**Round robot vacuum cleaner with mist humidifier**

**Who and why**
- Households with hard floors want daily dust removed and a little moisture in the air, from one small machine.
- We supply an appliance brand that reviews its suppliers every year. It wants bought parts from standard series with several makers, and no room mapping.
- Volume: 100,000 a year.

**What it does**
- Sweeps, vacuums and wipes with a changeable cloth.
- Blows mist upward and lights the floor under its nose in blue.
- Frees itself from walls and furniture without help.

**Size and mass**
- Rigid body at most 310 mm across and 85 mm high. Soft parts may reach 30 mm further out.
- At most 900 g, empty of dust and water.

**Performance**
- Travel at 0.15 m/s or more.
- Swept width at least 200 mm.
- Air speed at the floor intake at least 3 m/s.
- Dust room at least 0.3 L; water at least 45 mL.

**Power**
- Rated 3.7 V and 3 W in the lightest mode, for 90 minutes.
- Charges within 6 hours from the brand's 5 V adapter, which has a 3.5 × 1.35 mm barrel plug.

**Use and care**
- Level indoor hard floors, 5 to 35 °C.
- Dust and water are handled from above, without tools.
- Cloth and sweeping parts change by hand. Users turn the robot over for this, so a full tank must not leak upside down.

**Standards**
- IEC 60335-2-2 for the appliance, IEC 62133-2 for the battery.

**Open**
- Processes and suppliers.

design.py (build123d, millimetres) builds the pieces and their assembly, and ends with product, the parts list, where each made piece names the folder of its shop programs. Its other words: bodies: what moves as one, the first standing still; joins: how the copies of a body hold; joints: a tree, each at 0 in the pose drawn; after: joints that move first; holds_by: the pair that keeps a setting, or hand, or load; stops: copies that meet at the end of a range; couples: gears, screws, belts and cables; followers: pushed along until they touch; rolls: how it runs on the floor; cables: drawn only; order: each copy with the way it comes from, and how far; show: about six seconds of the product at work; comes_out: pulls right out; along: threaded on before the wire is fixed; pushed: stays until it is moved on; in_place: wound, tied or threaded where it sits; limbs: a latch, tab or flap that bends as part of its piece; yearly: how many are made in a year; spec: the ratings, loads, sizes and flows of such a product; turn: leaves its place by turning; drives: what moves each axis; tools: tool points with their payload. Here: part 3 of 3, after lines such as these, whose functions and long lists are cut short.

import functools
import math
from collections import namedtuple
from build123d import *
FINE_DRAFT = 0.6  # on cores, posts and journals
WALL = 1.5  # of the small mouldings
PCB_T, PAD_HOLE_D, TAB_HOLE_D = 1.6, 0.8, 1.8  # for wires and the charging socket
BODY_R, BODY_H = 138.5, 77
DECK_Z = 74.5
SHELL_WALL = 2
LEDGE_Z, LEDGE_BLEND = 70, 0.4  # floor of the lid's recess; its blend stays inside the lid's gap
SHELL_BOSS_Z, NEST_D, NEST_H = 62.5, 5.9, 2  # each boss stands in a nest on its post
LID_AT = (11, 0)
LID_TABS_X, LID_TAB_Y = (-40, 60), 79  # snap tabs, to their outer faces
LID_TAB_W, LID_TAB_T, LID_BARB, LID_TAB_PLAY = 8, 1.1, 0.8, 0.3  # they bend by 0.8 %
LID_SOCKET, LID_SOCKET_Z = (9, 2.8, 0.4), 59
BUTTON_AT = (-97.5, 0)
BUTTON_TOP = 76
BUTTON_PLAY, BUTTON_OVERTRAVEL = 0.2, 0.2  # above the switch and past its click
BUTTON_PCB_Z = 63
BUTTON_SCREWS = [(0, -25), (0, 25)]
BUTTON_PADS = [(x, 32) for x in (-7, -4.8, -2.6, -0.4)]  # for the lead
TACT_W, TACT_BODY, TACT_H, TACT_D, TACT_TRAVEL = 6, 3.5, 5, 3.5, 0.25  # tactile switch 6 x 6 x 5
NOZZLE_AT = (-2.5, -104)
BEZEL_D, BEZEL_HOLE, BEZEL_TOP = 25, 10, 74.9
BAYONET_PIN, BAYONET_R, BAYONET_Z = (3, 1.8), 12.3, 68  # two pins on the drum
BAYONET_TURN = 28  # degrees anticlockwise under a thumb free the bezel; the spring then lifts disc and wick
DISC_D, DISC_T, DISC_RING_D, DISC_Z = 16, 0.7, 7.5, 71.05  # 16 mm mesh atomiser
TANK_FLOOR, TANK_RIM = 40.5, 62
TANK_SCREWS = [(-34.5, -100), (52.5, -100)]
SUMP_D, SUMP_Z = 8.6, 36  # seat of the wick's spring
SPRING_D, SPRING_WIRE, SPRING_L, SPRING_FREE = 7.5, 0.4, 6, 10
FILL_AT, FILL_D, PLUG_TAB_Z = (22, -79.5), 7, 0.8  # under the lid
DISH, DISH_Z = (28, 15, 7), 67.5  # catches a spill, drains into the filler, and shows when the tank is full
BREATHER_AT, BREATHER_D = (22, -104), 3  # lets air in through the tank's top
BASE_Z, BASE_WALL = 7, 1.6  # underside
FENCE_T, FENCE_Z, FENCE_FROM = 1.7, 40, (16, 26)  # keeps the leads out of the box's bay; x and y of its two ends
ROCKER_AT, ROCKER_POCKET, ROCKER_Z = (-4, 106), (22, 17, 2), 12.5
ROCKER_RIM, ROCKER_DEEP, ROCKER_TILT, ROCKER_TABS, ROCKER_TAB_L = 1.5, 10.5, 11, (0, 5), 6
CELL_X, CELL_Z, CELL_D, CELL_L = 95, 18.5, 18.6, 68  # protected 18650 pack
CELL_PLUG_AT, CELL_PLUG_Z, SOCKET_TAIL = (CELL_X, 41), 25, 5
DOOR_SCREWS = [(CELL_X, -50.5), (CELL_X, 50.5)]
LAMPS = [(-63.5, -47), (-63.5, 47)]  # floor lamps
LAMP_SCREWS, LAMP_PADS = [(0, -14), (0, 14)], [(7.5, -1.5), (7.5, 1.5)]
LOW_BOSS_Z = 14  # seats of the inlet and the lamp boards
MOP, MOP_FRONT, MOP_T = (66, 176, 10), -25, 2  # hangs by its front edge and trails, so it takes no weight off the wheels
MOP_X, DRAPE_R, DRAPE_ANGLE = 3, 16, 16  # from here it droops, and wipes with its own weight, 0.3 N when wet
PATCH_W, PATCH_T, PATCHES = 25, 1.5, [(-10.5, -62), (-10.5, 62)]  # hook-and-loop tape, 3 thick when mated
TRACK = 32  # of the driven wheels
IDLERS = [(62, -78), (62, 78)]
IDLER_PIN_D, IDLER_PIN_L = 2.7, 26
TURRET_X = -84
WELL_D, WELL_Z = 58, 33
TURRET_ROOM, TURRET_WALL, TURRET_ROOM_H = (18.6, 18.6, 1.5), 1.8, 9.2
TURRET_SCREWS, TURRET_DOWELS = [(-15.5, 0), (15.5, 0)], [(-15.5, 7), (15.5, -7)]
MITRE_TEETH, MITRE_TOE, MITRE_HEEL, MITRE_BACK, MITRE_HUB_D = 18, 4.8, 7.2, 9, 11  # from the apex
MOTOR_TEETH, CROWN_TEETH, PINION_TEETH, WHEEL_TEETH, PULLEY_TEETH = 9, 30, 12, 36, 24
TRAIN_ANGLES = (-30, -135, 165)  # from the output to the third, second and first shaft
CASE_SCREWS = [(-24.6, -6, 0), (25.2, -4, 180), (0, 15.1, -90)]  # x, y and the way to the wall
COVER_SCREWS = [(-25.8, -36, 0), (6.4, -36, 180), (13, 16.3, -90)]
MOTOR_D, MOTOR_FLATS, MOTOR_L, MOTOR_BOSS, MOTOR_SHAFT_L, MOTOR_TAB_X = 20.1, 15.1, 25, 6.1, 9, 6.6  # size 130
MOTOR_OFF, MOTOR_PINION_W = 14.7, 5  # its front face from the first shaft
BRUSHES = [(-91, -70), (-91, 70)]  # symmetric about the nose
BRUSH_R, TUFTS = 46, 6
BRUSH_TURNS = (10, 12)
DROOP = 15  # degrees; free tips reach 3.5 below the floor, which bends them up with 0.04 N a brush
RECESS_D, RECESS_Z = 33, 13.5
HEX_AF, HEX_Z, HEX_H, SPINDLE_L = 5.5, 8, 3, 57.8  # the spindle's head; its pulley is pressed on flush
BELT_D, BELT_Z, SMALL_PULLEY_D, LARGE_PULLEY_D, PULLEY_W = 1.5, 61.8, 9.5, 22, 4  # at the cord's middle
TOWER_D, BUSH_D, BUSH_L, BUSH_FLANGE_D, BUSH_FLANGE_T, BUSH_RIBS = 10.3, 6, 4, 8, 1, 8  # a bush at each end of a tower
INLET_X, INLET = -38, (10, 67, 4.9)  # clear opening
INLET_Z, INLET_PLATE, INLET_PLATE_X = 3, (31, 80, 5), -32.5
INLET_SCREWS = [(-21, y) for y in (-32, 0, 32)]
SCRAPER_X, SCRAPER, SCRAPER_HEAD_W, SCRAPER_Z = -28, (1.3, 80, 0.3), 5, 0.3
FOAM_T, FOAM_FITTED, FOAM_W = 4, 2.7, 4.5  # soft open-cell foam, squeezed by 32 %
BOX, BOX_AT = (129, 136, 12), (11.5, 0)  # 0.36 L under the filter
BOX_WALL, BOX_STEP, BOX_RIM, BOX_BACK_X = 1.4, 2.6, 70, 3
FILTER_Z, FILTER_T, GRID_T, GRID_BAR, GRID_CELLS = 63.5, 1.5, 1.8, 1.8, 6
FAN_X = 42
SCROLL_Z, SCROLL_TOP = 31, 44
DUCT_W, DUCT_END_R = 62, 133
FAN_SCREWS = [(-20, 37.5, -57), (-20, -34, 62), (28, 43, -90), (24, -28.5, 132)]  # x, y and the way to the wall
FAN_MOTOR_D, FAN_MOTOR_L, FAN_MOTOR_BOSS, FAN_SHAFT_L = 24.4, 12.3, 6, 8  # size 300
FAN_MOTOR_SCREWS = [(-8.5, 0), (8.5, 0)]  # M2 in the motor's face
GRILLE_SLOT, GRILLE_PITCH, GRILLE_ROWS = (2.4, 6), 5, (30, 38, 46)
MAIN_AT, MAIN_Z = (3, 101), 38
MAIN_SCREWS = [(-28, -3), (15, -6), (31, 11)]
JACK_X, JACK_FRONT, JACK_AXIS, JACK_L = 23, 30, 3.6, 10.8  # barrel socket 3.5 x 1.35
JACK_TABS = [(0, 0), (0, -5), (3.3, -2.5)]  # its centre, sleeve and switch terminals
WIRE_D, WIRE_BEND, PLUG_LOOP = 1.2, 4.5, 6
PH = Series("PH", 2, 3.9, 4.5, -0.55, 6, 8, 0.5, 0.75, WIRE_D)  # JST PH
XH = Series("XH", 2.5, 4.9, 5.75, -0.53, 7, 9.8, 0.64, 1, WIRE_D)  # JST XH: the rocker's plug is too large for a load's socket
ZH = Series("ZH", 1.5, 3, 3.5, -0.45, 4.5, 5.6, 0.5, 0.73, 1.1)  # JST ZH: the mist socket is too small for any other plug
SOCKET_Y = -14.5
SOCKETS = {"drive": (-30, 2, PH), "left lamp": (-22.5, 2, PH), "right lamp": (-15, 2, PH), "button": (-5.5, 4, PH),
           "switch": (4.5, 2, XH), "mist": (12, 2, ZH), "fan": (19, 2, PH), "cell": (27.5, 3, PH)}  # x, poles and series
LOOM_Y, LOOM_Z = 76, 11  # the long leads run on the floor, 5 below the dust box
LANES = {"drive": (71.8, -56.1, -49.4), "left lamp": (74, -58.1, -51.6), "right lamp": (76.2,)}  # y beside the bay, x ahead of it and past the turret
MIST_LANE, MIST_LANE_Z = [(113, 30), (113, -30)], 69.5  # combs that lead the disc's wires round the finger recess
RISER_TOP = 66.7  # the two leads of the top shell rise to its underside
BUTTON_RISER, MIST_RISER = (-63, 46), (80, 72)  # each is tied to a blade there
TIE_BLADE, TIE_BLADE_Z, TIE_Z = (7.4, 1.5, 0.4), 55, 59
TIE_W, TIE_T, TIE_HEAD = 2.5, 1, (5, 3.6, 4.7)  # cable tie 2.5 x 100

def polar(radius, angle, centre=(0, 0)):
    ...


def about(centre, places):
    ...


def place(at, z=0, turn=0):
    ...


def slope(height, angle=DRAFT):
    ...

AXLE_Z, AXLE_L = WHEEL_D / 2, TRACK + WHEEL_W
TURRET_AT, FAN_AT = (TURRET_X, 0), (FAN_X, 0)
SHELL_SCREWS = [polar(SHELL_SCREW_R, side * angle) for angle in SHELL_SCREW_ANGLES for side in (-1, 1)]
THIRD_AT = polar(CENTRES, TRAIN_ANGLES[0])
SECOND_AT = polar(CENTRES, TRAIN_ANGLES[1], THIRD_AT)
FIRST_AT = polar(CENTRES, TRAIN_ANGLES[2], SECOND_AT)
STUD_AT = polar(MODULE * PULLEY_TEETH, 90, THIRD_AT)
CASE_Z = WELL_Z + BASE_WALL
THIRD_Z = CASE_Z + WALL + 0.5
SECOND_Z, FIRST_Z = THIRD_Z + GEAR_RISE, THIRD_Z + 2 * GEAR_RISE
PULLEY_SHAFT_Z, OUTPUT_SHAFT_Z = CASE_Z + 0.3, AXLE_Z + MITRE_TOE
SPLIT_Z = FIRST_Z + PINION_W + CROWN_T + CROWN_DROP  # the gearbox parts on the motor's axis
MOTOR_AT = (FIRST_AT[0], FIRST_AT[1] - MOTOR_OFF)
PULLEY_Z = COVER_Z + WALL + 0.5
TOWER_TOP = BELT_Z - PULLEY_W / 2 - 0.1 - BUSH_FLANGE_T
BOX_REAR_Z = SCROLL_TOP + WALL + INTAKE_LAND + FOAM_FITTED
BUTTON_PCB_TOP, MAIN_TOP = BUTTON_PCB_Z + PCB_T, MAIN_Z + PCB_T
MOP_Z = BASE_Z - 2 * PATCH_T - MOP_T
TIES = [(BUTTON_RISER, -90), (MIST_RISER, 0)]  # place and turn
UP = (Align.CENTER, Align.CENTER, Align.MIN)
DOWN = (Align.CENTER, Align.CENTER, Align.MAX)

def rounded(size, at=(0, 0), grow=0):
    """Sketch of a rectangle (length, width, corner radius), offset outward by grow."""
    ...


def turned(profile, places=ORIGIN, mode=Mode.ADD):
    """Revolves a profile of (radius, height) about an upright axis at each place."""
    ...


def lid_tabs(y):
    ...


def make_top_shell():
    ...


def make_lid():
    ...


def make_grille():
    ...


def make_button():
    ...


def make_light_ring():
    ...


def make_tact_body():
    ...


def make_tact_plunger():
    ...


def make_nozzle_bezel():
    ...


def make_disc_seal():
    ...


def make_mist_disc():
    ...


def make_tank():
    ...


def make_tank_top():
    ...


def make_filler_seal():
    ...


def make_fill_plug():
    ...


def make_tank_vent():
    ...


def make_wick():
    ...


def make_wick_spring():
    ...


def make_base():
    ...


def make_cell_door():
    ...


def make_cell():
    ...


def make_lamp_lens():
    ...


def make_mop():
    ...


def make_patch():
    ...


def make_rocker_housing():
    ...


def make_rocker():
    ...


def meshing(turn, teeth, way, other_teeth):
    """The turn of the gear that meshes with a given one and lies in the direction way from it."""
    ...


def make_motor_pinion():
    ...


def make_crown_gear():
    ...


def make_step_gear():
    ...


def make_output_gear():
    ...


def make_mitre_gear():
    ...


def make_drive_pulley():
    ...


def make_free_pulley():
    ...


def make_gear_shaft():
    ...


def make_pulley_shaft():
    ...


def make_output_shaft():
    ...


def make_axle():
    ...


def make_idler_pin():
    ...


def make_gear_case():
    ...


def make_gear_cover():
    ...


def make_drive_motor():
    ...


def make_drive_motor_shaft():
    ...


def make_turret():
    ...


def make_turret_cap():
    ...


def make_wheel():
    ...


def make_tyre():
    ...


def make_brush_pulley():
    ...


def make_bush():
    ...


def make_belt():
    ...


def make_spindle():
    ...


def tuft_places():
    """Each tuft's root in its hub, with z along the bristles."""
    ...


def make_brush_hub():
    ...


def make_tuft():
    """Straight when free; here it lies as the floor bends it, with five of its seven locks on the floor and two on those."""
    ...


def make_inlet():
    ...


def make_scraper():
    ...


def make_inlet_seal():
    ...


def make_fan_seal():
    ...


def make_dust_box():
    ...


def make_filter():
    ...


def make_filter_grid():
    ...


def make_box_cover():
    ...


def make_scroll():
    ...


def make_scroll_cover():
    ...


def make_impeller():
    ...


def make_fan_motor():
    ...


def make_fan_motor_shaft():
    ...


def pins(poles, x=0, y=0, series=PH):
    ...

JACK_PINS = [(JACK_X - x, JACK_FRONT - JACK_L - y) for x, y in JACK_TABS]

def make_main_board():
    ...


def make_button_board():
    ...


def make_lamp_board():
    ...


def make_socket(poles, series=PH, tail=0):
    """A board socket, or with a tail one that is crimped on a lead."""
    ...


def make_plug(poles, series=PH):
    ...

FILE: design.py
def make_jack():
    with BuildPart() as jack:
        with Locations((0, -JACK_L)):
            Box(6.4, 2.5, 6.5, align=(Align.CENTER, Align.MIN, Align.MIN))
            Box(6.4, JACK_L + 0.7, JACK_AXIS, align=(Align.CENTER, Align.MIN, Align.MIN))
        with Locations(Location((0, -JACK_L, JACK_AXIS), (-90, 0, 0))):
            Cylinder(2.61, JACK_L + 0.7, align=UP)
            Cylinder(1.95, 8.5, align=UP, mode=Mode.SUBTRACT)
        with Locations(JACK_TABS[2]):
            Box(0.6, 1.6, 6, mode=Mode.SUBTRACT)
    return jack.part


def make_jack_contacts():
    with BuildPart() as contacts:
        with Locations(Location((0, 1 - JACK_L, JACK_AXIS), (-90, 0, 0))):
            Cylinder(0.65, 7.5, align=UP)  # centre pin
        fillet(contacts.edges().group_by(Axis.Y)[0], 0.39)
        with Locations(*JACK_TABS[:2]):
            Box(1.6, 0.3, 3, align=DOWN)
        with Locations(JACK_TABS[2]):
            Box(0.3, 1.6, 6)
    return contacts.part


def make_tie():
    """A cable tie drawn round a blade and a row of wires."""
    shrunk = slope(LEDGE_Z - SHELL_WALL - TIE_Z, FINE_DRAFT)
    depth = TIE_BLADE[1] + WIRE_D - shrunk
    loop, middle = (TIE_BLADE[0] - 2 * shrunk, depth, 0.3), (0, (depth - WIRE_D) / 2)
    with BuildPart() as tie:
        extrude(rounded(loop, middle, TIE_T), TIE_W / 2, both=True)
        with Locations(((loop[0] + TIE_HEAD[1]) / 2, middle[1])):
            Box(TIE_HEAD[1], TIE_HEAD[0], TIE_HEAD[2])
        fillet(tie.edges().filter_by(Axis.Z).group_by(Axis.X)[-1], 1)
        extrude(rounded(loop, middle), TIE_HEAD[2], both=True, mode=Mode.SUBTRACT)
    return tie.part


def make_screw(d, length, head_d, head_h, pointed=True, washer_d=0):
    tip = [(0.1 * d, -length), (d / 2, 0.8 * d - length)] if pointed else [(0.38 * d, -length), (d / 2, 0.12 * d - length)]
    with BuildPart() as screw:
        turned([(0, -length), *tip, (d / 2, 0), (head_d / 2, 0), (head_d / 2, head_h, 0.42 * head_h), (0, head_h)])
        if washer_d:
            Cylinder(washer_d / 2, 0.6, align=UP)
        with Locations((0, 0, head_h)):
            for turn in (0, 90):
                Box(0.55 * head_d, 0.22 * d, head_h, rotation=(0, 0, turn), mode=Mode.SUBTRACT)  # cross recess
    return screw.part


# ---- Where the pieces stand
def flipped(at, z):
    return Location((*at[:2], z), (180, 0, 0))


def across(at, z, turn=0):
    """With the piece's z along +y."""
    return Location((*at, z), (-90, 0, turn))


FIRST, SECOND, THIRD, STUD, MOTOR = about(TURRET_AT, [FIRST_AT, SECOND_AT, THIRD_AT, STUD_AT, MOTOR_AT])
SECOND_TURN = meshing(0, PINION_TEETH, TRAIN_ANGLES[2] + 180, WHEEL_TEETH)
THIRD_TURN = meshing(SECOND_TURN, PINION_TEETH, TRAIN_ANGLES[1] + 180, WHEEL_TEETH)
OUTPUT_TURN = meshing(THIRD_TURN, PINION_TEETH, TRAIN_ANGLES[0] + 180, WHEEL_TEETH)
FREE_TURN = meshing(0, PULLEY_TEETH, 90, PULLEY_TEETH)
BELT_WAYS = [math.degrees(math.atan2(end[1] - start[1], end[0] - start[0])) for start, end in zip((THIRD, STUD), BRUSHES)]
WHEELS = [(TURRET_X, -TRACK / 2), (TURRET_X, TRACK / 2), *IDLERS]
SOCKET_PLACES = {name: place((MAIN_AT[0] + x, MAIN_AT[1] + SOCKET_Y), MAIN_TOP) for name, (x, *_) in SOCKETS.items()}
LOADS = ("drive", "left lamp", "right lamp", "fan")  # alike in plug and pin-out: 3.7 V on pin 1, pin 2 switched to ground, a diode across
WIRE_COLOURS = ("red", "black", "yellow", "blue")
ROCKER_PIVOT = (*ROCKER_AT, ROCKER_Z - ROCKER_RIM / 2)


def wire(corners, colour, d=WIRE_D):
    """One wire through corners, each rounded, as points with their directions."""
    ways = [(b - a).normalized() for a, b in zip(corners, corners[1:])]
    points = [(corners[0], ways[0])]
    for corner, before, after in zip(corners[1:], ways, ways[1:]):
        cut = max(WIRE_BEND * math.tan(math.radians(before.get_angle(after) / 2)), 1.5)
        points += [(corner - before * cut, before), (corner + after * cut, after)]
    points.append((corners[-1], ways[-1]))
    apart = [a for a, b in zip(points, points[1:]) if (b[0] - a[0]).length > 1.2 or a is points[0]] + points[-1:]
    return {"d": d, "finish": colour + " plastic", "through": [["frame", list(at), list(way)] for at, way in apart]}


def harness(name, height, way, ends, approach, lane=LOOM_Y):
    """The wires of one plug: over the board's edge, down to a height, side by side along a way, and to the ends, in the order of its pins."""
    at, poles, series = SOCKETS[name]
    x, y, top = MAIN_AT[0] + at, MAIN_AT[1] + SOCKET_Y, MAIN_TOP + series.mated
    middle = [Vector(at) for at in [(x, y, top), (x, y, top + PLUG_LOOP), (x, lane, top + PLUG_LOOP), (x, lane, height), *way]]
    runs = []
    for offset, _ in pins(poles, series=series):
        side, run = Vector(offset, 0, 0), [middle[0] + Vector(offset, 0, 0)]
        for a, corner, b in zip(middle, middle[1:], middle[2:]):
            before, after = (corner - a).normalized(), (b - corner).normalized()
            side -= before * (side.dot(before + after) / before.dot(before + after))
            run.append(corner + side)
            side -= after * side.dot(after)
        runs.append(run + [middle[-1] + side])
    return [wire(run + [Vector(end) + Vector(approach), Vector(end)], colour, series.wire) for run, end, colour in zip(runs, ends, WIRE_COLOURS)]


def along_floor(name):
    """The way of a lead that runs round the fence and past the turret's well."""
    beside, ahead, past = LANES[name]
    return [(x, y, LOOM_Z) for x, y in ((ahead, beside), (ahead, FENCE_FROM[1] - 3), (past, 10))]


if __name__ == "__main__":
    screw, long_screw, small_screw = make_screw(2.6, 10, 4.9, 2.16), make_screw(2.6, 12, 4.9, 2.16), make_screw(2.2, 8, 4.2, 1.83)
    motor_screw, bush, cell_plug = make_screw(2, 4, 4, 1.6, pointed=False), make_bush(), make_plug(3)
    wheel, tyre, mitre, step_gear, gear_shaft, idler_pin = make_wheel(), make_tyre(), make_mitre_gear(), make_step_gear(), make_gear_shaft(), make_idler_pin()
    spindle, brush_pulley, belt, hub, tuft = make_spindle(), make_brush_pulley(), make_belt(), make_brush_hub(), make_tuft()
    lens, lamp_board, patch, socket, plug = make_lamp_lens(), make_lamp_board(), make_patch(), make_socket(2), make_plug(2)
    brushes = list(zip(BRUSHES, BRUSH_TURNS))
    assembly = Compound(children=[
        Location((0, 0, 0)) * make_base(),  # Base-1
        Location((0, 0, 0)) * make_top_shell(),  # Top shell-1
        place(LID_AT) * make_lid(),  # Lid-1
        Location((0, 0, 0)) * make_grille(),  # Grille-1
        *[flipped(at, SHELL_BOSS_Z - BASE_WALL) * screw for at in SHELL_SCREWS],  # Shell screw
        place(BUTTON_AT) * make_button(),  # Start button-1
        place(BUTTON_AT) * make_light_ring(),  # Light ring-1
        place(BUTTON_AT, BUTTON_PCB_Z) * make_button_board(),  # Button board-1
        place(BUTTON_AT, BUTTON_PCB_TOP) * make_tact_body(),  # Start switch-1
        place(BUTTON_AT, BUTTON_PCB_TOP) * make_tact_plunger(),  # Start switch plunger-1
        *[flipped(at, BUTTON_PCB_Z) * small_screw for at in about(BUTTON_AT, BUTTON_SCREWS)],  # Button screw
        place(NOZZLE_AT) * make_nozzle_bezel(),  # Nozzle bezel-1
        place(NOZZLE_AT) * make_disc_seal(),  # Disc seal-1
        place(NOZZLE_AT, DISC_Z) * make_mist_disc(),  # Mist disc-1
        place(NOZZLE_AT) * make_tank(),  # Tank-1
        place(NOZZLE_AT) * make_tank_top(),  # Tank top-1
        place(NOZZLE_AT, SUMP_Z + SPRING_L) * make_wick(),  # Wick-1
        place(NOZZLE_AT, SUMP_Z) * make_wick_spring(),  # Wick spring-1
        place(FILL_AT, TANK_RIM + WALL) * make_filler_seal(),  # Filler seal-1
        place(BREATHER_AT, TANK_RIM + WALL) * make_tank_vent(),  # Tank vent-1
        place(FILL_AT, DISH_Z) * make_fill_plug(),  # Fill plug-1
        *[flipped(at, TANK_RIM) * small_screw for at in TANK_SCREWS],  # Tank screw
        place(TURRET_AT) * make_gear_case(),  # Gear case-1
        place(TURRET_AT) * make_gear_cover(),  # Gear cover-1
        across(MOTOR, SPLIT_Z) * make_drive_motor(),  # Drive motor-1
        across(MOTOR, SPLIT_Z) * make_drive_motor_shaft(),  # Drive motor shaft-1
        across((MOTOR[0], MOTOR[1] + MOTOR_SHAFT_L - MOTOR_PINION_W - 0.5), SPLIT_Z, 90) * make_motor_pinion(),  # Motor pinion-1
        place(FIRST, FIRST_Z) * make_crown_gear(),  # Crown gear-1
        place(SECOND, SECOND_Z, SECOND_TURN) * step_gear,  # Step gear-1
        place(THIRD, THIRD_Z, THIRD_TURN) * step_gear,  # Step gear-2
        place(TURRET_AT, THIRD_Z, OUTPUT_TURN) * make_output_gear(),  # Output gear-1
        *[place(at, THIRD_Z) * gear_shaft for at in (FIRST, SECOND)],  # Gear shaft
        place(THIRD, PULLEY_SHAFT_Z) * make_pulley_shaft(),  # Pulley shaft-1
        place(TURRET_AT, OUTPUT_SHAFT_Z) * make_output_shaft(),  # Output shaft-1
        place(THIRD, PULLEY_Z) * make_drive_pulley(),  # Drive pulley-1
        place(STUD, PULLEY_Z, FREE_TURN) * make_free_pulley(),  # Free pulley-1
        place(STUD, BELT_Z + PULLEY_W / 2 + 0.2) * make_screw(2.6, 8, 4.9, 2.16, washer_d=7),  # Pulley screw-1
        *[place(at, SPLIT_Z + WALL) * screw for at in about(TURRET_AT, COVER_SCREWS)],  # Cover screw
        *[place(at, SPLIT_Z) * screw for at in about(TURRET_AT, CASE_SCREWS)],  # Case screw
        place(TURRET_AT, AXLE_Z) * make_turret(),  # Turret-1
        place(TURRET_AT, AXLE_Z) * make_turret_cap(),  # Turret cap-1
        *[flipped(at, AXLE_Z - TURRET_WALL) * screw for at in about(TURRET_AT, TURRET_SCREWS)],  # Turret screw
        place(TURRET_AT, AXLE_Z) * mitre,  # Mitre gear-1
        across(TURRET_AT, AXLE_Z, 180 / MITRE_TEETH) * mitre,  # Mitre gear-2
        across((TURRET_X, -AXLE_L / 2), AXLE_Z) * make_axle(),  # Axle-1
        *[across(at, AXLE_Z) * wheel for at in WHEELS],  # Wheel
        *[across(at, AXLE_Z) * tyre for at in WHEELS],  # Tyre
        *[across((x, y - IDLER_PIN_L / 2), AXLE_Z) * idler_pin for x, y in IDLERS],  # Idler pin
        *[place(at, HEX_Z, turn + 90) * spindle for at, turn in brushes],  # Spindle
        *[spot * bush for at in BRUSHES for spot in (place(at, TOWER_TOP), flipped(at, RECESS_Z + BUSH_FLANGE_T))],  # Bush
        *[place(at, BELT_Z) * brush_pulley for at in BRUSHES],  # Brush pulley
        *[place(at, BELT_Z, way) * belt for at, way in zip((THIRD, STUD), BELT_WAYS)],  # Belt
        *[place(at, 0, turn) * hub for at, turn in brushes],  # Brush hub
        *[place(at, 0, turn) * root * tuft for at, turn in brushes for root in tuft_places()],  # Tuft
        place((INLET_X, 0)) * make_inlet(),  # Inlet-1
        place((SCRAPER_X, 0)) * make_scraper(),  # Scraper-1
        place((INLET_X, 0), LOW_BOSS_Z + WALL) * make_inlet_seal(),  # Inlet seal-1
        *[place(at, LOW_BOSS_Z + WALL) * small_screw for at in INLET_SCREWS],  # Inlet screw
        Location((0, 0, 0)) * make_dust_box(),  # Dust box-1
        place(BOX_AT, FILTER_Z) * make_filter(),  # Filter-1
        place(BOX_AT, FILTER_Z + FILTER_T) * make_filter_grid(),  # Filter grid-1
        place(BOX_AT, BOX_RIM) * make_box_cover(),  # Box cover-1
        place(FAN_AT) * make_scroll(),  # Scroll-1
        place(FAN_AT) * make_scroll_cover(),  # Scroll cover-1
        place(FAN_AT) * make_impeller(),  # Impeller-1
        place(FAN_AT, SCROLL_Z) * make_fan_motor(),  # Fan motor-1
        place(FAN_AT, SCROLL_Z) * make_fan_motor_shaft(),  # Fan motor shaft-1
        place(FAN_AT, BOX_REAR_Z - FOAM_FITTED) * make_fan_seal(),  # Fan seal-1
        *[place(at, SCROLL_Z + WALL) * motor_screw for at in about(FAN_AT, FAN_MOTOR_SCREWS)],  # Motor screw
        *[place(at, SCROLL_TOP + WALL) * long_screw for at in about(FAN_AT, FAN_SCREWS)],  # Fan screw
        across((CELL_X, 0), CELL_Z) * make_cell(),  # Cell-1

        place((CELL_X, 0), BASE_Z) * make_cell_door(),  # Cell door-1
        *[flipped(at, BASE_Z) * screw for at in DOOR_SCREWS],  # Door screw
        flipped(ROCKER_AT, ROCKER_Z) * make_rocker_housing(),  # Power switch-1
        flipped(ROCKER_AT, ROCKER_Z) * make_rocker(),  # Power rocker-1
        *[place(at) * lens for at in LAMPS],  # Lamp lens
        *[flipped(at, LOW_BOSS_Z + PCB_T) * Rot(0, 0, 180) * lamp_board for at in LAMPS],  # Lamp board
        *[place(at, LOW_BOSS_Z + PCB_T) * small_screw for lamp in LAMPS for at in about(lamp, LAMP_SCREWS)],  # Lamp screw
        place(MAIN_AT, MAIN_Z) * make_main_board(),  # Main board-1
        *[place(at, MAIN_TOP) * screw for at in about(MAIN_AT, MAIN_SCREWS)],  # Board screw
        place(about(MAIN_AT, JACK_PINS)[0], MAIN_TOP, 180) * make_jack(),  # Charging socket-1
        place(about(MAIN_AT, JACK_PINS)[0], MAIN_TOP, 180) * make_jack_contacts(),  # Charging contacts-1
        *[SOCKET_PLACES[name] * socket for name in LOADS],  # Socket
        SOCKET_PLACES["cell"] * make_socket(3),  # Cell socket-1
        SOCKET_PLACES["button"] * make_socket(4),  # Button socket-1
        SOCKET_PLACES["switch"] * make_socket(2, XH),  # Power socket-1
        SOCKET_PLACES["mist"] * make_socket(2, ZH),  # Mist socket-1
        *[SOCKET_PLACES[name] * plug for name in LOADS],  # Plug
        SOCKET_PLACES["cell"] * cell_plug,  # Cell plug-1
        flipped(CELL_PLUG_AT, CELL_PLUG_Z) * cell_plug,  # Cell plug-2
        flipped(CELL_PLUG_AT, CELL_PLUG_Z) * make_socket(3, tail=SOCKET_TAIL),  # Lead socket-1
        SOCKET_PLACES["button"] * make_plug(4),  # Button plug-1
        SOCKET_PLACES["switch"] * make_plug(2, XH),  # Power plug-1
        SOCKET_PLACES["mist"] * make_plug(2, ZH),  # Mist plug-1
        place(BUTTON_RISER, TIE_Z, TIES[0][1]) * make_tie(),  # Button tie-1
        place(MIST_RISER, TIE_Z, TIES[1][1]) * make_tie(),  # Mist tie-1
        place((MOP_X, 0)) * make_mop(),  # Mop-1
        *[place(at, MOP_Z + MOP_T) * patch for at in PATCHES],  # Loop patch
        *[place(at, BASE_Z - PATCH_T) * patch for at in PATCHES],  # Hook patch
    ])


def copies(name, count, first=1):
    return [f"{name}-{k}" for k in range(first, first + count)]


def made(name, material, finish, **more):
    return {name: {"folder": name.lower().replace(" ", "_"), "material": material, "finish": finish, **more}}


def unit(names, bought, material, finish, grams, **more):
    return {name: {"bought": bought, "material": material, "finish": finish, "grams": mass, **more} for name, mass in zip(names, grams)}


def hinge(name, at, z, axis=(0, 0, 1), on="frame", moves=None):
    return {"name": name, "type": "hinge", "on": on, "moves": moves or name, "at": [*at, z], "axis": list(axis)}


def down(*names, travel=30):
    return {"put": list(names), "from": [0, 0, 1], "travel": travel}


def up(*names, travel=30):
    return {"put": list(names), "from": [0, 0, -1], "travel": travel}


def along(way, *names, travel=30):
    return {"put": list(names), "from": list(way), "travel": travel}


def group(name, first, *steps):
    return {"group": name, "steps": [{"put": first}, *steps]}


def brush_steps(k):
    outward = [polar(math.cos(math.radians(DROOP)), BRUSH_TURNS[k] + 360 * n / TUFTS) + (-math.sin(math.radians(DROOP)),) for n in range(TUFTS)]
    return group(f"brush {k + 1}", [f"Brush hub-{k + 1}"], *[along(way, tuft, travel=10) for way, tuft in zip(outward, copies("Tuft", TUFTS, 1 + k * TUFTS))])


WHITE, BLACK, GREY, NATURAL, POM = "white plastic", "black plastic", "light grey plastic", "#f0eee4 plastic", "acetal (POM)"
WIRE_STEEL, LEFTWARD = "cold-heading steel C10C", (0, -1, 0)
STAGE = WHEEL_TEETH / PINION_TEETH
SOCKET_NAMES = copies("Socket", len(LOADS)) + ["Cell socket-1", "Button socket-1", "Power socket-1", "Mist socket-1"]
PLUG_NAMES = copies("Plug", len(LOADS)) + ["Cell plug-1", "Button plug-1", "Power plug-1", "Mist plug-1"]
LAMP_ENDS = [[(x - pad_x, y + pad_y, LOW_BOSS_Z + PCB_T) for pad_x, pad_y in LAMP_PADS[::-1]] for x, y in LAMPS]  # plus, which is pad 2, first
MIST_ENDS = [(*polar(DISC_D / 2, turn, NOZZLE_AT), DISC_Z + WIRE_D / 2 + 0.05) for turn in (-5, 5)]
LID_LIFT, BOX_LIFT, FLAP_LIFT = 110, 70, 6
LID_CATCHES, CATCH_BEND = [f"lid catch {k}" for k in (1, 2, 3, 4)], 5
FAN_MOTOR = "small brushed DC motor 300, high-speed winding, knurled shaft, 3.7 V 2 W, 11000 rpm"

product = {
    "name": "Robot vacuum cleaner with humidifier",
    "yearly": 100000,
    "pieces": {
        **made("Base", "ABS", BLACK), **made("Top shell", "ABS", WHITE), **made("Lid", "ABS", WHITE), **made("Grille", "ABS", BLACK),
        **made("Start button", "ABS", BLACK), **made("Light ring", "PC", "#2f9bff plastic"), **made("Button board", "FR4", "green"),
        **made("Nozzle bezel", "ABS", BLACK), **made("Disc seal", "silicone", "light grey rubber"), **made("Fill plug", "silicone", "white rubber"),
        **made("Tank", "ABS", NATURAL), **made("Tank top", "ABS", NATURAL), **made("Wick spring", "stainless steel 304", "stainless steel"),
        **made("Gear case", POM, BLACK), **made("Gear cover", POM, BLACK),
        **made("Motor pinion", POM, NATURAL), **made("Crown gear", "PA6", NATURAL), **made("Step gear", POM, NATURAL), **made("Output gear", "PA6", NATURAL),
        **made("Mitre gear", POM, NATURAL), **made("Drive pulley", POM, NATURAL), **made("Free pulley", "PA6", NATURAL),
        **made("Gear shaft", WIRE_STEEL, "nickel"), **made("Pulley shaft", WIRE_STEEL, "nickel"), **made("Output shaft", WIRE_STEEL, "nickel"),
        **made("Axle", WIRE_STEEL, "nickel"), **made("Idler pin", WIRE_STEEL, "nickel"), **made("Spindle", WIRE_STEEL, "nickel"),
        **made("Turret", "PA6", BLACK), **made("Turret cap", "PA6", BLACK), **made("Wheel", POM, BLACK), **made("Tyre", "TPE", "black rubber"),
        **made("Brush pulley", "PA6", BLACK), **made("Bush", POM, NATURAL), **made("Brush hub", "PP", BLACK),
        **made("Inlet", "ABS", GREY), **made("Scraper", "TPE", "light grey rubber"),
        **made("Inlet seal", "foam", "dark grey foam"), **made("Fan seal", "foam", "dark grey foam"), **made("Filler seal", "foam", "black foam"),
        **made("Dust box", "PP", "dark grey plastic"), **made("Box cover", "PP", "dark grey plastic"),
        **made("Filter grid", "PP", BLACK), **made("Filter", "felt", "white felt"),  # the filter is a polyester nonwoven
        **made("Scroll", "ABS", BLACK), **made("Scroll cover", "ABS", BLACK), **made("Impeller", POM, BLACK),
        **made("Cell door", "ABS", BLACK), **made("Lamp lens", "PC", "clear"), **made("Lamp board", "FR4", "green"), **made("Main board", "FR4", "green"),
        **made("Mop", "felt", "white felt"),  # soft microfibre pile with a sewn edge
        **{name + " screw": {"bought": "TAPPING 2.6x10"} for name in ("Shell", "Cover", "Case", "Turret", "Door", "Board")},
        **{name + " screw": {"bought": "TAPPING 2.2x8"} for name in ("Button", "Tank", "Inlet", "Lamp")},
        "Fan screw": {"bought": "TAPPING 2.6x12"},
        "Motor screw": {"bought": "ISO7045 M2x4"},  # bought with a nylon locking patch
        **unit(["Pulley screw"], "washer-head tapping screw 2.6 x 8", "steel", "zinc steel", [0.6],
               threads=[{"male": True, "d": 2.6, "pitch": -1.17, "from": [0, 0, 0], "to": [0, 0, -8]}]),
        **unit(["Drive motor", "Drive motor shaft"], "small brushed DC motor 130, 3.7 V, 13000 rpm", "steel", "zinc steel", [16.6, 0.27]),
        **unit(["Fan motor"], FAN_MOTOR, "steel", "zinc steel", [21.6],
               threads=[{"male": False, "d": 2, "pitch": 0.4, "from": [x, y, 0], "to": [x, y, -3]} for x, y in FAN_MOTOR_SCREWS]),
        **unit(["Fan motor shaft"], FAN_MOTOR, "steel", "steel", [0.24]),
        **unit(["Cell"], "lithium-ion cell 18650, 3.7 V 2000 mAh, with protection circuit, thermistor and lead", "steel", "blue plastic", [47]),
        **unit(["Power switch"], "rectangular rocker switch 15 x 10.5, cut-out 13.5 x 8.5, 1-pole, 3 A", "pa66", BLACK, [1.4]),
        **unit(["Power rocker"], "rectangular rocker switch 15 x 10.5, cut-out 13.5 x 8.5, 1-pole, 3 A", "pa66", "red plastic", [0.5]),
        **unit(["Start switch", "Start switch plunger"], "tactile switch 6 x 6 x 5, surface mount, 1.6 N", "pa6", BLACK, [0.25, 0.034]),
        **unit(["Charging socket"], "DC barrel socket 3.5 x 1.35, for boards, 12 V 1 A", "pbt", BLACK, [0.42]),
        **unit(["Charging contacts"], "DC barrel socket 3.5 x 1.35, for boards, 12 V 1 A", "brass", "nickel", [0.15]),
        **unit(["Mist disc"], "piezo mesh atomiser disc 16 mm, 110 kHz, 1.5 W", "stainless steel", "stainless steel", [0.7]),
        **unit(["Wick"], "cotton humidifier wick 8 mm", "felt", "white felt", [0.3]),
        **unit(["Tank vent"], "self-adhesive vent 8 mm, PTFE membrane that repels water and oil, holds 10 kPa", "fabric", "white fabric", [0.02]),
        **unit(["Belt"], "round drive belt 1.5 mm, endless, 170 long", "polyurethane", "white rubber", [0.36], flexible=True),  # stretched by 7.5 %
        **unit(["Tuft"], "tuft of nylon brush filament 0.2 mm", "PA6", BLACK, [0.2], flexible=True),
        **unit(["Hook patch", "Loop patch"], "hook-and-loop tape 25 mm, hook side self-adhesive", "fabric", "white fabric", [0.25, 0.2]),
        **unit(["Button tie"], "cable tie 2.5 x 100, nylon, 80 N", "pa66", NATURAL, [0.15], flexible=True),
        **unit(["Mist tie"], "cable tie 2.5 x 100, nylon, 80 N", "pa66", NATURAL, [0.15], flexible=True),
        **unit(["Lead socket"], "wire-to-wire socket for JST PH plugs, 3 poles, 2 A", "pa66", NATURAL, [0.25]),
        **unit(["Socket"], "JST PH board socket, 2 poles, 2 A", "pa66", NATURAL, [0.1]),
        **unit(["Plug"], "JST PH plug, 2 poles, 2 A", "pa66", NATURAL, [0.1]),
        **unit(["Cell socket"], "JST PH board socket, 3 poles, 2 A", "pa66", NATURAL, [0.15]),
        **unit(["Cell plug"], "JST PH plug, 3 poles, 2 A", "pa66", NATURAL, [0.15]),
        **unit(["Button socket"], "JST PH board socket, 4 poles, 2 A", "pa66", NATURAL, [0.2]),
        **unit(["Button plug"], "JST PH plug, 4 poles, 2 A", "pa66", NATURAL, [0.2]),
        **unit(["Power socket"], "JST XH board socket, 2 poles, 3 A", "pa66", NATURAL, [0.25]),
        **unit(["Power plug"], "JST XH plug, 2 poles, 3 A", "pa66", NATURAL, [0.25]),
        **unit(["Mist socket"], "JST ZH board socket, 2 poles, 1 A", "pa66", NATURAL, [0.06]),
        **unit(["Mist plug"], "JST ZH plug, 2 poles, 1 A", "pa66", NATURAL, [0.05]),
    },
    "bodies": {
        "frame": ["Base-1"],
        "turret": ["Turret-1", "Turret cap-1", *copies("Turret screw", 2)],
        "drive axle": ["Axle-1", "Mitre gear-2", *copies("Wheel", 2), *copies("Tyre", 2)],
        "output shaft": ["Output shaft-1", "Output gear-1", "Mitre gear-1"],
        "third shaft": ["Pulley shaft-1", "Step gear-2", "Drive pulley-1"],
        "second shaft": ["Gear shaft-2", "Step gear-1"],
        "first shaft": ["Gear shaft-1", "Crown gear-1"],
        "drive rotor": ["Drive motor shaft-1", "Motor pinion-1"],
        "free pulley": ["Free pulley-1"],
        "left brush": ["Spindle-1", "Brush pulley-1", "Brush hub-1", *copies("Tuft", TUFTS)],
        "right brush": ["Spindle-2", "Brush pulley-2", "Brush hub-2", *copies("Tuft", TUFTS, TUFTS + 1)],
        "left idler": ["Wheel-3", "Tyre-3"],
        "right idler": ["Wheel-4", "Tyre-4"],
        "fan": ["Fan motor shaft-1", "Impeller-1"],
        "button": ["Start button-1", "Start switch plunger-1"],
        "rocker": ["Power rocker-1"],
        "lid": ["Lid-1"],
        "nozzle": ["Nozzle bezel-1"],
        "dust box": ["Dust box-1", "Filter-1", "Filter grid-1", "Box cover-1"],
    },
    "joins": [
        *[[a, b, "press"] for a, b in (
            ("Motor pinion-1", "Drive motor shaft-1"), ("Crown gear-1", "Gear shaft-1"), ("Step gear-1", "Gear shaft-2"), ("Step gear-2", "Pulley shaft-1"),
            ("Drive pulley-1", "Pulley shaft-1"), ("Output gear-1", "Output shaft-1"), ("Mitre gear-1", "Output shaft-1"), ("Mitre gear-2", "Axle-1"),
            ("Wheel-1", "Axle-1"), ("Wheel-2", "Axle-1"), ("Brush pulley-1", "Spindle-1"), ("Brush pulley-2", "Spindle-2"),
            ("Impeller-1", "Fan motor shaft-1"), ("Fill plug-1", "Tank top-1"), ("Disc seal-1", "Tank top-1"))],
        *[[bush, "Base-1", "press"] for bush in copies("Bush", 4)],
        ["Box cover-1", "Dust box-1", "snap"],
        *[[tyre, wheel, "press"] for tyre, wheel in zip(copies("Tyre", 4), copies("Wheel", 4))],
        *[[tuft, f"Brush hub-{k // TUFTS + 1}", "press"] for k, tuft in enumerate(copies("Tuft", 2 * TUFTS))],  # driven in on a wire anchor
        *[[plug, socket, "press"] for plug, socket in zip(PLUG_NAMES + ["Cell plug-2"], SOCKET_NAMES + ["Lead socket-1"])],  # a detent
        *[[name, "Top shell-1", "tie"] for name in ("Button tie-1", "Mist tie-1")],
        *[[name, "Main board-1", "solder"] for name in SOCKET_NAMES + ["Charging contacts-1"]],
        *[[f"Brush hub-{k}", f"Spindle-{k}", "snap"] for k in (1, 2)],
        *[[name, "Base-1", "snap"] for name in ("Idler pin-1", "Idler pin-2", "Power switch-1")],
        *[[f"Hook patch-{k}", "Base-1", "glue"] for k in (1, 2)],
        *[[f"Loop patch-{k}", "Mop-1", "sew"] for k in (1, 2)],
        ["Start switch-1", "Button board-1", "solder"], ["Tank top-1", "Tank-1", "weld"],
        ["Inlet seal-1", "Inlet-1", "glue"], ["Fan seal-1", "Scroll cover-1", "glue"], ["Tank vent-1", "Tank top-1", "glue"],
    ],
    "joints": [
        hinge("turret swivel", TURRET_AT, WELL_Z - 4, moves="turret"),
        hinge("drive axle", TURRET_AT, AXLE_Z, LEFTWARD, on="turret"),
        hinge("output shaft", TURRET_AT, CASE_Z),
        hinge("third shaft", THIRD, THIRD_Z), hinge("second shaft", SECOND, SECOND_Z), hinge("first shaft", FIRST, FIRST_Z),
        hinge("drive rotor", MOTOR, SPLIT_Z, (0, 1, 0)),
        hinge("free pulley", STUD, BELT_Z),
        hinge("left brush", BRUSHES[0], TOWER_TOP), hinge("right brush", BRUSHES[1], TOWER_TOP),
        hinge("left idler", IDLERS[0], AXLE_Z, LEFTWARD), hinge("right idler", IDLERS[1], AXLE_Z, LEFTWARD),
        hinge("fan", FAN_AT, SCROLL_Z, (0, 0, -1)),
        {"name": "power", "type": "hinge", "on": "frame", "moves": "rocker", "at": list(ROCKER_PIVOT), "axis": [0, -1, 0], "range": [0, 2 * ROCKER_TILT],
         "holds_by": ["Power rocker-1", "Power switch-1"]},
        {"name": "start", "type": "slide", "on": "frame", "moves": "button", "at": [*BUTTON_AT, BUTTON_TOP], "axis": [0, 0, -1], "range": [-BUTTON_PLAY, TACT_TRAVEL],
         "holds_by": ["Start switch plunger-1", "Start switch-1"]},
        {"name": "lid", "type": "slide", "on": "frame", "moves": "lid", "at": [*LID_AT, DECK_Z], "axis": [0, 0, 1], "range": [0, LID_LIFT],
         "comes_out": True, "holds_by": "hand"},  # in the hand once it is off; shut, its four catches hold it
        {"name": "dust box", "type": "slide", "on": "frame", "moves": "dust box", "at": [*BOX_AT, BOX_RIM], "axis": [0, 0, 1], "range": [0, BOX_LIFT],
         "comes_out": True, "after": {"lid": LID_LIFT}, "holds_by": "hand"},  # it falls back on its rests, where the lid holds it
        {**hinge("nozzle", NOZZLE_AT, BAYONET_Z), "range": [0, BAYONET_TURN],
         "holds_by": ["Nozzle bezel-1", "Disc seal-1"]},  # a bayonet: at the end of the turn the bezel lifts out
    ],
    "limbs": [{"name": name, "of": "Lid-1", "box": [[x - LID_AT[0] - 5, y - 2.5, LID_SOCKET_Z - 4], [x - LID_AT[0] + 5, y + 2.5, LEDGE_Z - 0.1]],
               "at": [x - LID_AT[0], y - math.copysign(LID_TAB_T / 2, y), LEDGE_Z - 0.1], "axis": [-math.copysign(1, y), 0, 0], "range": [0, CATCH_BEND]}
              for name, (x, y) in zip(LID_CATCHES, lid_tabs(LID_TAB_Y))]
    + [{"name": "mop flap", "of": "Mop-1", "box": [[0, -MOP[1], -1], [MOP[0], MOP[1], BASE_Z]],  # the trailing cloth rides up over a bump
        "at": [0, 0, MOP_Z + MOP_T / 2], "axis": [0, -1, 0], "range": [0, FLAP_LIFT]}],
    "stops": [{"joint": "start", "at": -BUTTON_PLAY, "between": ["Start button-1", "Light ring-1"]},
              {"joint": "lid", "at": 0, "between": ["Lid-1", "Top shell-1"]},
              {"joint": "dust box", "at": 0, "between": ["Dust box-1", "Base-1"]}],
    # Free running takes 8 mN m at the wheels, and a wet mop 3 more. When the body is blocked, one tyre skids and the turret swings round:
    # at 25 mN m on a hard floor, and at about 50 for a moment on one that grips.
    "followers": [{"joint": "drive axle", "between": ["Mitre gear-2", "Mitre gear-1"], "pushed": True},  # a 1:1 differential with the swivel
                  *[{"joint": name, "between": [name, "Top shell-1"], "toward": -1} for name in LID_CATCHES]],
    "couples": [
        {"follows": "third shaft", "drive": "output shaft", "ratio": -STAGE, "between": ["Step gear-2", "Output gear-1"]},
        {"follows": "second shaft", "drive": "third shaft", "ratio": -STAGE, "between": ["Step gear-1", "Step gear-2"]},
        {"follows": "first shaft", "drive": "second shaft", "ratio": -STAGE, "between": ["Crown gear-1", "Step gear-1"]},
        {"follows": "drive rotor", "drive": "first shaft", "ratio": -CROWN_TEETH / MOTOR_TEETH, "between": ["Motor pinion-1", "Crown gear-1"]},
        {"follows": "free pulley", "drive": "third shaft", "ratio": -1, "between": ["Free pulley-1", "Drive pulley-1"]},
        {"follows": "left brush", "drive": "third shaft", "between": ["Brush pulley-1", "Drive pulley-1"], "belt": "Belt-1"},
        {"follows": "right brush", "drive": "free pulley", "between": ["Brush pulley-2", "Free pulley-1"], "belt": "Belt-2"},
    ],
    # Travel: 0.7 mN m at 10,500 rpm x 90 x 0.65 gives 41 mN m at 117 rpm, or 0.2 m/s; the brushes turn at 151 rpm.
    # Wheels, mop and brushes ask 31 mN m of it. It stalls at 1.4 A; from 0.9 A (93 mN m) the controller stops it. Fan: 8,800 rpm, 2.4 L/s at 230 Pa.
    "drives": [
        {"joint": "output shaft", "by": ["Drive motor-1", "Drive motor shaft-1"], "rated": 0.041, "peak": 0.155, "speed": 700},
        {"joint": "fan", "by": ["Fan motor-1", "Fan motor shaft-1"], "rated": 0.0015, "peak": 0.005, "speed": 52800},
    ],
    "tools": [{"on": "Inlet-1", "at": [INLET_X, 0, INLET_Z], "payload_kg": 0.15}],  # a full dust box and tank
    "rolls": {"along": [-1, 0, 0], "wheels": [["drive axle", "Tyre-1"], ["left idler", "Tyre-3"], ["right idler", "Tyre-4"]], "driven_by": "drive axle"},
    # Charging rail: 5 V, 0.5 A from the barrel socket through F4, the suppressor D4 and the diode D5 to the TP4056, which watches the cell's thermistor.
    # Cell rail: 3.7 V through a 2 A resettable fuse and the rocker ("switch" lead), which cuts every load;
    # 0.8 A in the lightest mode, where the fan is pulsed, and 1.45 A with everything on or with the drive stalled, when fan and mist are dropped.
    # Drive motor, 0.4 A: F2, Q1 and the shunt R14, "drive" lead. Fan, 0.55 A: F3, Q2, "fan" lead.
    # Mist disc, 70 V peak to peak, 0.45 A from the cell: Q4 and the tapped coil L1, "mist" lead, with slack to lift the disc off the wick.
    # Floor lamps, 40 mA: Q3, D6 and the two lamp leads. Start switch and its lamps: the controller and the "button" lead. No wire crosses a joint.
    # The two leads of the top shell hang in loops outside the fence, so that it lifts 100 mm before they are unplugged.
    "cables": [
        *harness("drive", LOOM_Z, [*along_floor("drive"), (LANES["drive"][2], -70, LOOM_Z), (-67, -70, LOOM_Z), (-67, -70, 37), (-78, -58, 37)],
                 [(MOTOR[0] + x, MOTOR[1] - MOTOR_L - 2.6, SPLIT_Z - 1) for x in (MOTOR_TAB_X, -MOTOR_TAB_X)], (0, 0, -11.6), LANES["drive"][0]),
        *harness("left lamp", LOOM_Z, [*along_floor("left lamp"), (LANES["left lamp"][2], -11, LOOM_Z), (-58, -22, LOOM_Z), (-61, -27, 26), (-71, -37, 26)],
                 LAMP_ENDS[0], (0, 0, 10), LANES["left lamp"][0]),
        *harness("right lamp", LOOM_Z, [(-69, LANES["right lamp"][0], LOOM_Z), (-69, LANES["right lamp"][0], 26), (-78, 60, 26)],
                 LAMP_ENDS[1], (0, 0, 10), LANES["right lamp"][0]),
        *harness("button", 23, [(BUTTON_RISER[0], 77.5, 23), (*BUTTON_RISER, 23), (*BUTTON_RISER, RISER_TOP), (-74, BUTTON_RISER[1], RISER_TOP),
                                (-82, BUTTON_RISER[1], 70.5), (-101, BUTTON_RISER[1], 70.5), (-101, 37, 70.5)],
                 [(x, y, BUTTON_PCB_TOP) for x, y in about(BUTTON_AT, BUTTON_PADS)], (0, 0, 5.9), 77.5),
        *harness("switch", 34, [(5, 90, 34)], [(ROCKER_AT[0] + x, ROCKER_AT[1], ROCKER_Z + ROCKER_DEEP + ROCKER_TAB_L) for x in ROCKER_TABS], (0, 0, 5)),
        *harness("mist", 28, [(30, MIST_RISER[1], 28), (40, MIST_RISER[1], 48), (*MIST_RISER, 48), (*MIST_RISER, RISER_TOP - 1),
                              (89, MIST_RISER[1], RISER_TOP - 1), (103, 55, MIST_LANE_Z), *[(x, 4 * y / 3, MIST_LANE_Z) for x, y in MIST_LANE],
                              (64, -106, MIST_LANE_Z), (48, -116, MIST_LANE_Z), (43, -96, MIST_LANE_Z), (33, -96, MIST_LANE_Z),
                              (33, -120, MIST_LANE_Z), (22, -120, MIST_LANE_Z)],
                 MIST_ENDS, (15, 0, 0), MIST_RISER[1]),
        *harness("fan", 17, [(30, 58, 17), (FAN_X, 32, 17)], [(FAN_X + x, 1, SCROLL_Z - FAN_MOTOR_L - 2) for x in (-8, 8)], (0, 16, 0)),
        *harness("cell", 42, [(60, LOOM_Y, 42), (CELL_X, 62, 42), (CELL_X, 50, 42)],
                 [(x, y, CELL_PLUG_Z + SOCKET_TAIL) for x, y in pins(3, *CELL_PLUG_AT)], (0, 0, 10)),
        *[wire([Vector(x, y, CELL_PLUG_Z - PH.mated), Vector(x, y, 12), Vector(x, CELL_L / 2, 12)], colour)
          for (x, y), colour in zip(pins(3, *CELL_PLUG_AT), WIRE_COLOURS)],
    ],
    "order": [
        {"put": ["Base-1"]},
        group("first", ["Gear shaft-1"], down("Crown gear-1")),
        group("second", ["Gear shaft-2"], down("Step gear-1")),
        group("third", ["Pulley shaft-1"], up("Step gear-2")),
        group("output", ["Output shaft-1"], down("Output gear-1")),
        group("motor", ["Drive motor-1", "Drive motor shaft-1"], along((0, 1, 0), "Motor pinion-1")),
        group("gearbox", ["Gear case-1"], down("@output", travel=35), down("@third"), down("@second"), down("@first"), down("@motor"),
              down("Gear cover-1"), down(*copies("Cover screw", 3)), down("Drive pulley-1"), down("Free pulley-1"), down("Pulley screw-1")),
        down("@gearbox", travel=50), down(*copies("Case screw", 3)),
        up("Turret-1", travel=40), up("Mitre gear-1"),
        *[group(f"wheel {k}", [f"Wheel-{k}"], along((0, 1, 0), f"Tyre-{k}", travel=15)) for k in (1, 2, 3, 4)],
        group("axle", ["Axle-1"], along((0, 1, 0), "Mitre gear-2"), along((0, 1, 0), "@wheel 2"), along(LEFTWARD, "@wheel 1")),
        up("@axle", travel=40), up("Turret cap-1"), up(*copies("Turret screw", 2)),
        *[group(f"idler {k}", [f"Idler pin-{k}"], along((0, 1, 0), f"@wheel {k + 2}")) for k in (1, 2)],
        up("@idler 1", travel=40), up("@idler 2", travel=40),
        down("Scraper-1"), down("Inlet-1"), down(*copies("Inlet screw", 3)), down("Inlet seal-1"),
        up("Power switch-1", "Power rocker-1"),
        down(*copies("Lamp lens", 2)), down(*copies("Lamp board", 2)), down(*copies("Lamp screw", 4)),
        down("Bush-1", "Bush-3"), up("Bush-2", "Bush-4"), up(*copies("Spindle", 2), travel=65), down(*copies("Brush pulley", 2)),
        {"put": copies("Belt", 2), "in_place": "wound"},  # endless, and stretched over the rims of the pulleys
        group("fan", ["Scroll-1"], up("Fan motor-1", "Fan motor shaft-1"), down(*copies("Motor screw", 2)), down("Impeller-1")),
        down("@fan", travel=50), down("Scroll cover-1"), down(*copies("Fan screw", 4)), down("Fan seal-1"),
        group("main board", ["Main board-1"], down(*SOCKET_NAMES), down("Charging socket-1", "Charging contacts-1")),
        down("@main board"), down(*copies("Board screw", 3)),
        up("Lead socket-1"), up("Cell plug-2"), up("Cell-1"), up("Cell door-1"), up(*copies("Door screw", 2)),
        down("Grille-1", travel=45),
        group("disc", ["Disc seal-1"], down("Mist disc-1", travel=10)),
        group("tank", ["Tank-1"], down("Tank top-1"), down("Wick spring-1", travel=40), down("Wick-1", travel=40), down("@disc"),
              down("Filler seal-1"), down("Tank vent-1")),
        group("button board", ["Button board-1"], down("Start switch-1", "Start switch plunger-1")),
        group("top", ["Top shell-1"], up("Light ring-1"), up("Start button-1"), up("@button board"), up(*copies("Button screw", 2)),
              up("@tank", travel=55), up(*copies("Tank screw", 2)), down("Fill plug-1"),
              {**down("Nozzle bezel-1"), "turn": {"at": [*NOZZLE_AT, BEZEL_TOP], "axis": [0, 0, 1], "angle": BAYONET_TURN}},
              {"put": ["Button tie-1", "Mist tie-1"], "in_place": "tied"}),
        down(*PLUG_NAMES), down("@top", travel=60), up(*copies("Shell screw", 6), travel=65),
        group("box", ["Dust box-1"], down("Filter-1"), down("Filter grid-1"), down("Box cover-1")),
        down("@box", travel=65), down("Lid-1"),
        brush_steps(0), brush_steps(1), up("@brush 1"), up("@brush 2"),
        group("mop", ["Mop-1"], down("Loop patch-1", "Hook patch-1"), down("Loop patch-2", "Hook patch-2")), up("@mop"),
    ],
    "show": [
        {"move": {"power": 2 * ROCKER_TILT}, "seconds": 0.2},
        {"move": {"start": TACT_TRAVEL}, "seconds": 0.2}, {"move": {"start": 0}, "light": True, "seconds": 0.2},
        {"move": {"output shaft": 900, "fan": 3600}, "seconds": 2.2, "steady": True},
        {"move": {"output shaft": 1260, "turret swivel": 360, "fan": 5400}, "seconds": 1.2, "steady": True},
        {"move": {"output shaft": 1620, "fan": 6480}, "seconds": 0.9, "steady": True},
        {"move": {"lid": LID_LIFT}, "seconds": 0.7}, {"move": {"dust box": BOX_LIFT}, "seconds": 0.7},
    ],
    "spec": {"size": [2 * BODY_R, 2 * BODY_R, BODY_H], "grams": 800, "volts": 3.7, "watts": 3, "run_hours": 1.5,  # in the lightest mode
             "flows": [{"of": "air", "bar": 0, "in": [INLET_X, 0, INLET_Z + 1], "out": [DUCT_END_R + 1, 0, GRILLE_ROWS[1]]},  # 0.002 bar of suction
                       {"of": "water", "bar": 0, "in": [*FILL_AT, TANK_RIM], "out": [*NOZZLE_AT, SUMP_Z + SPRING_L / 2]}]},
}
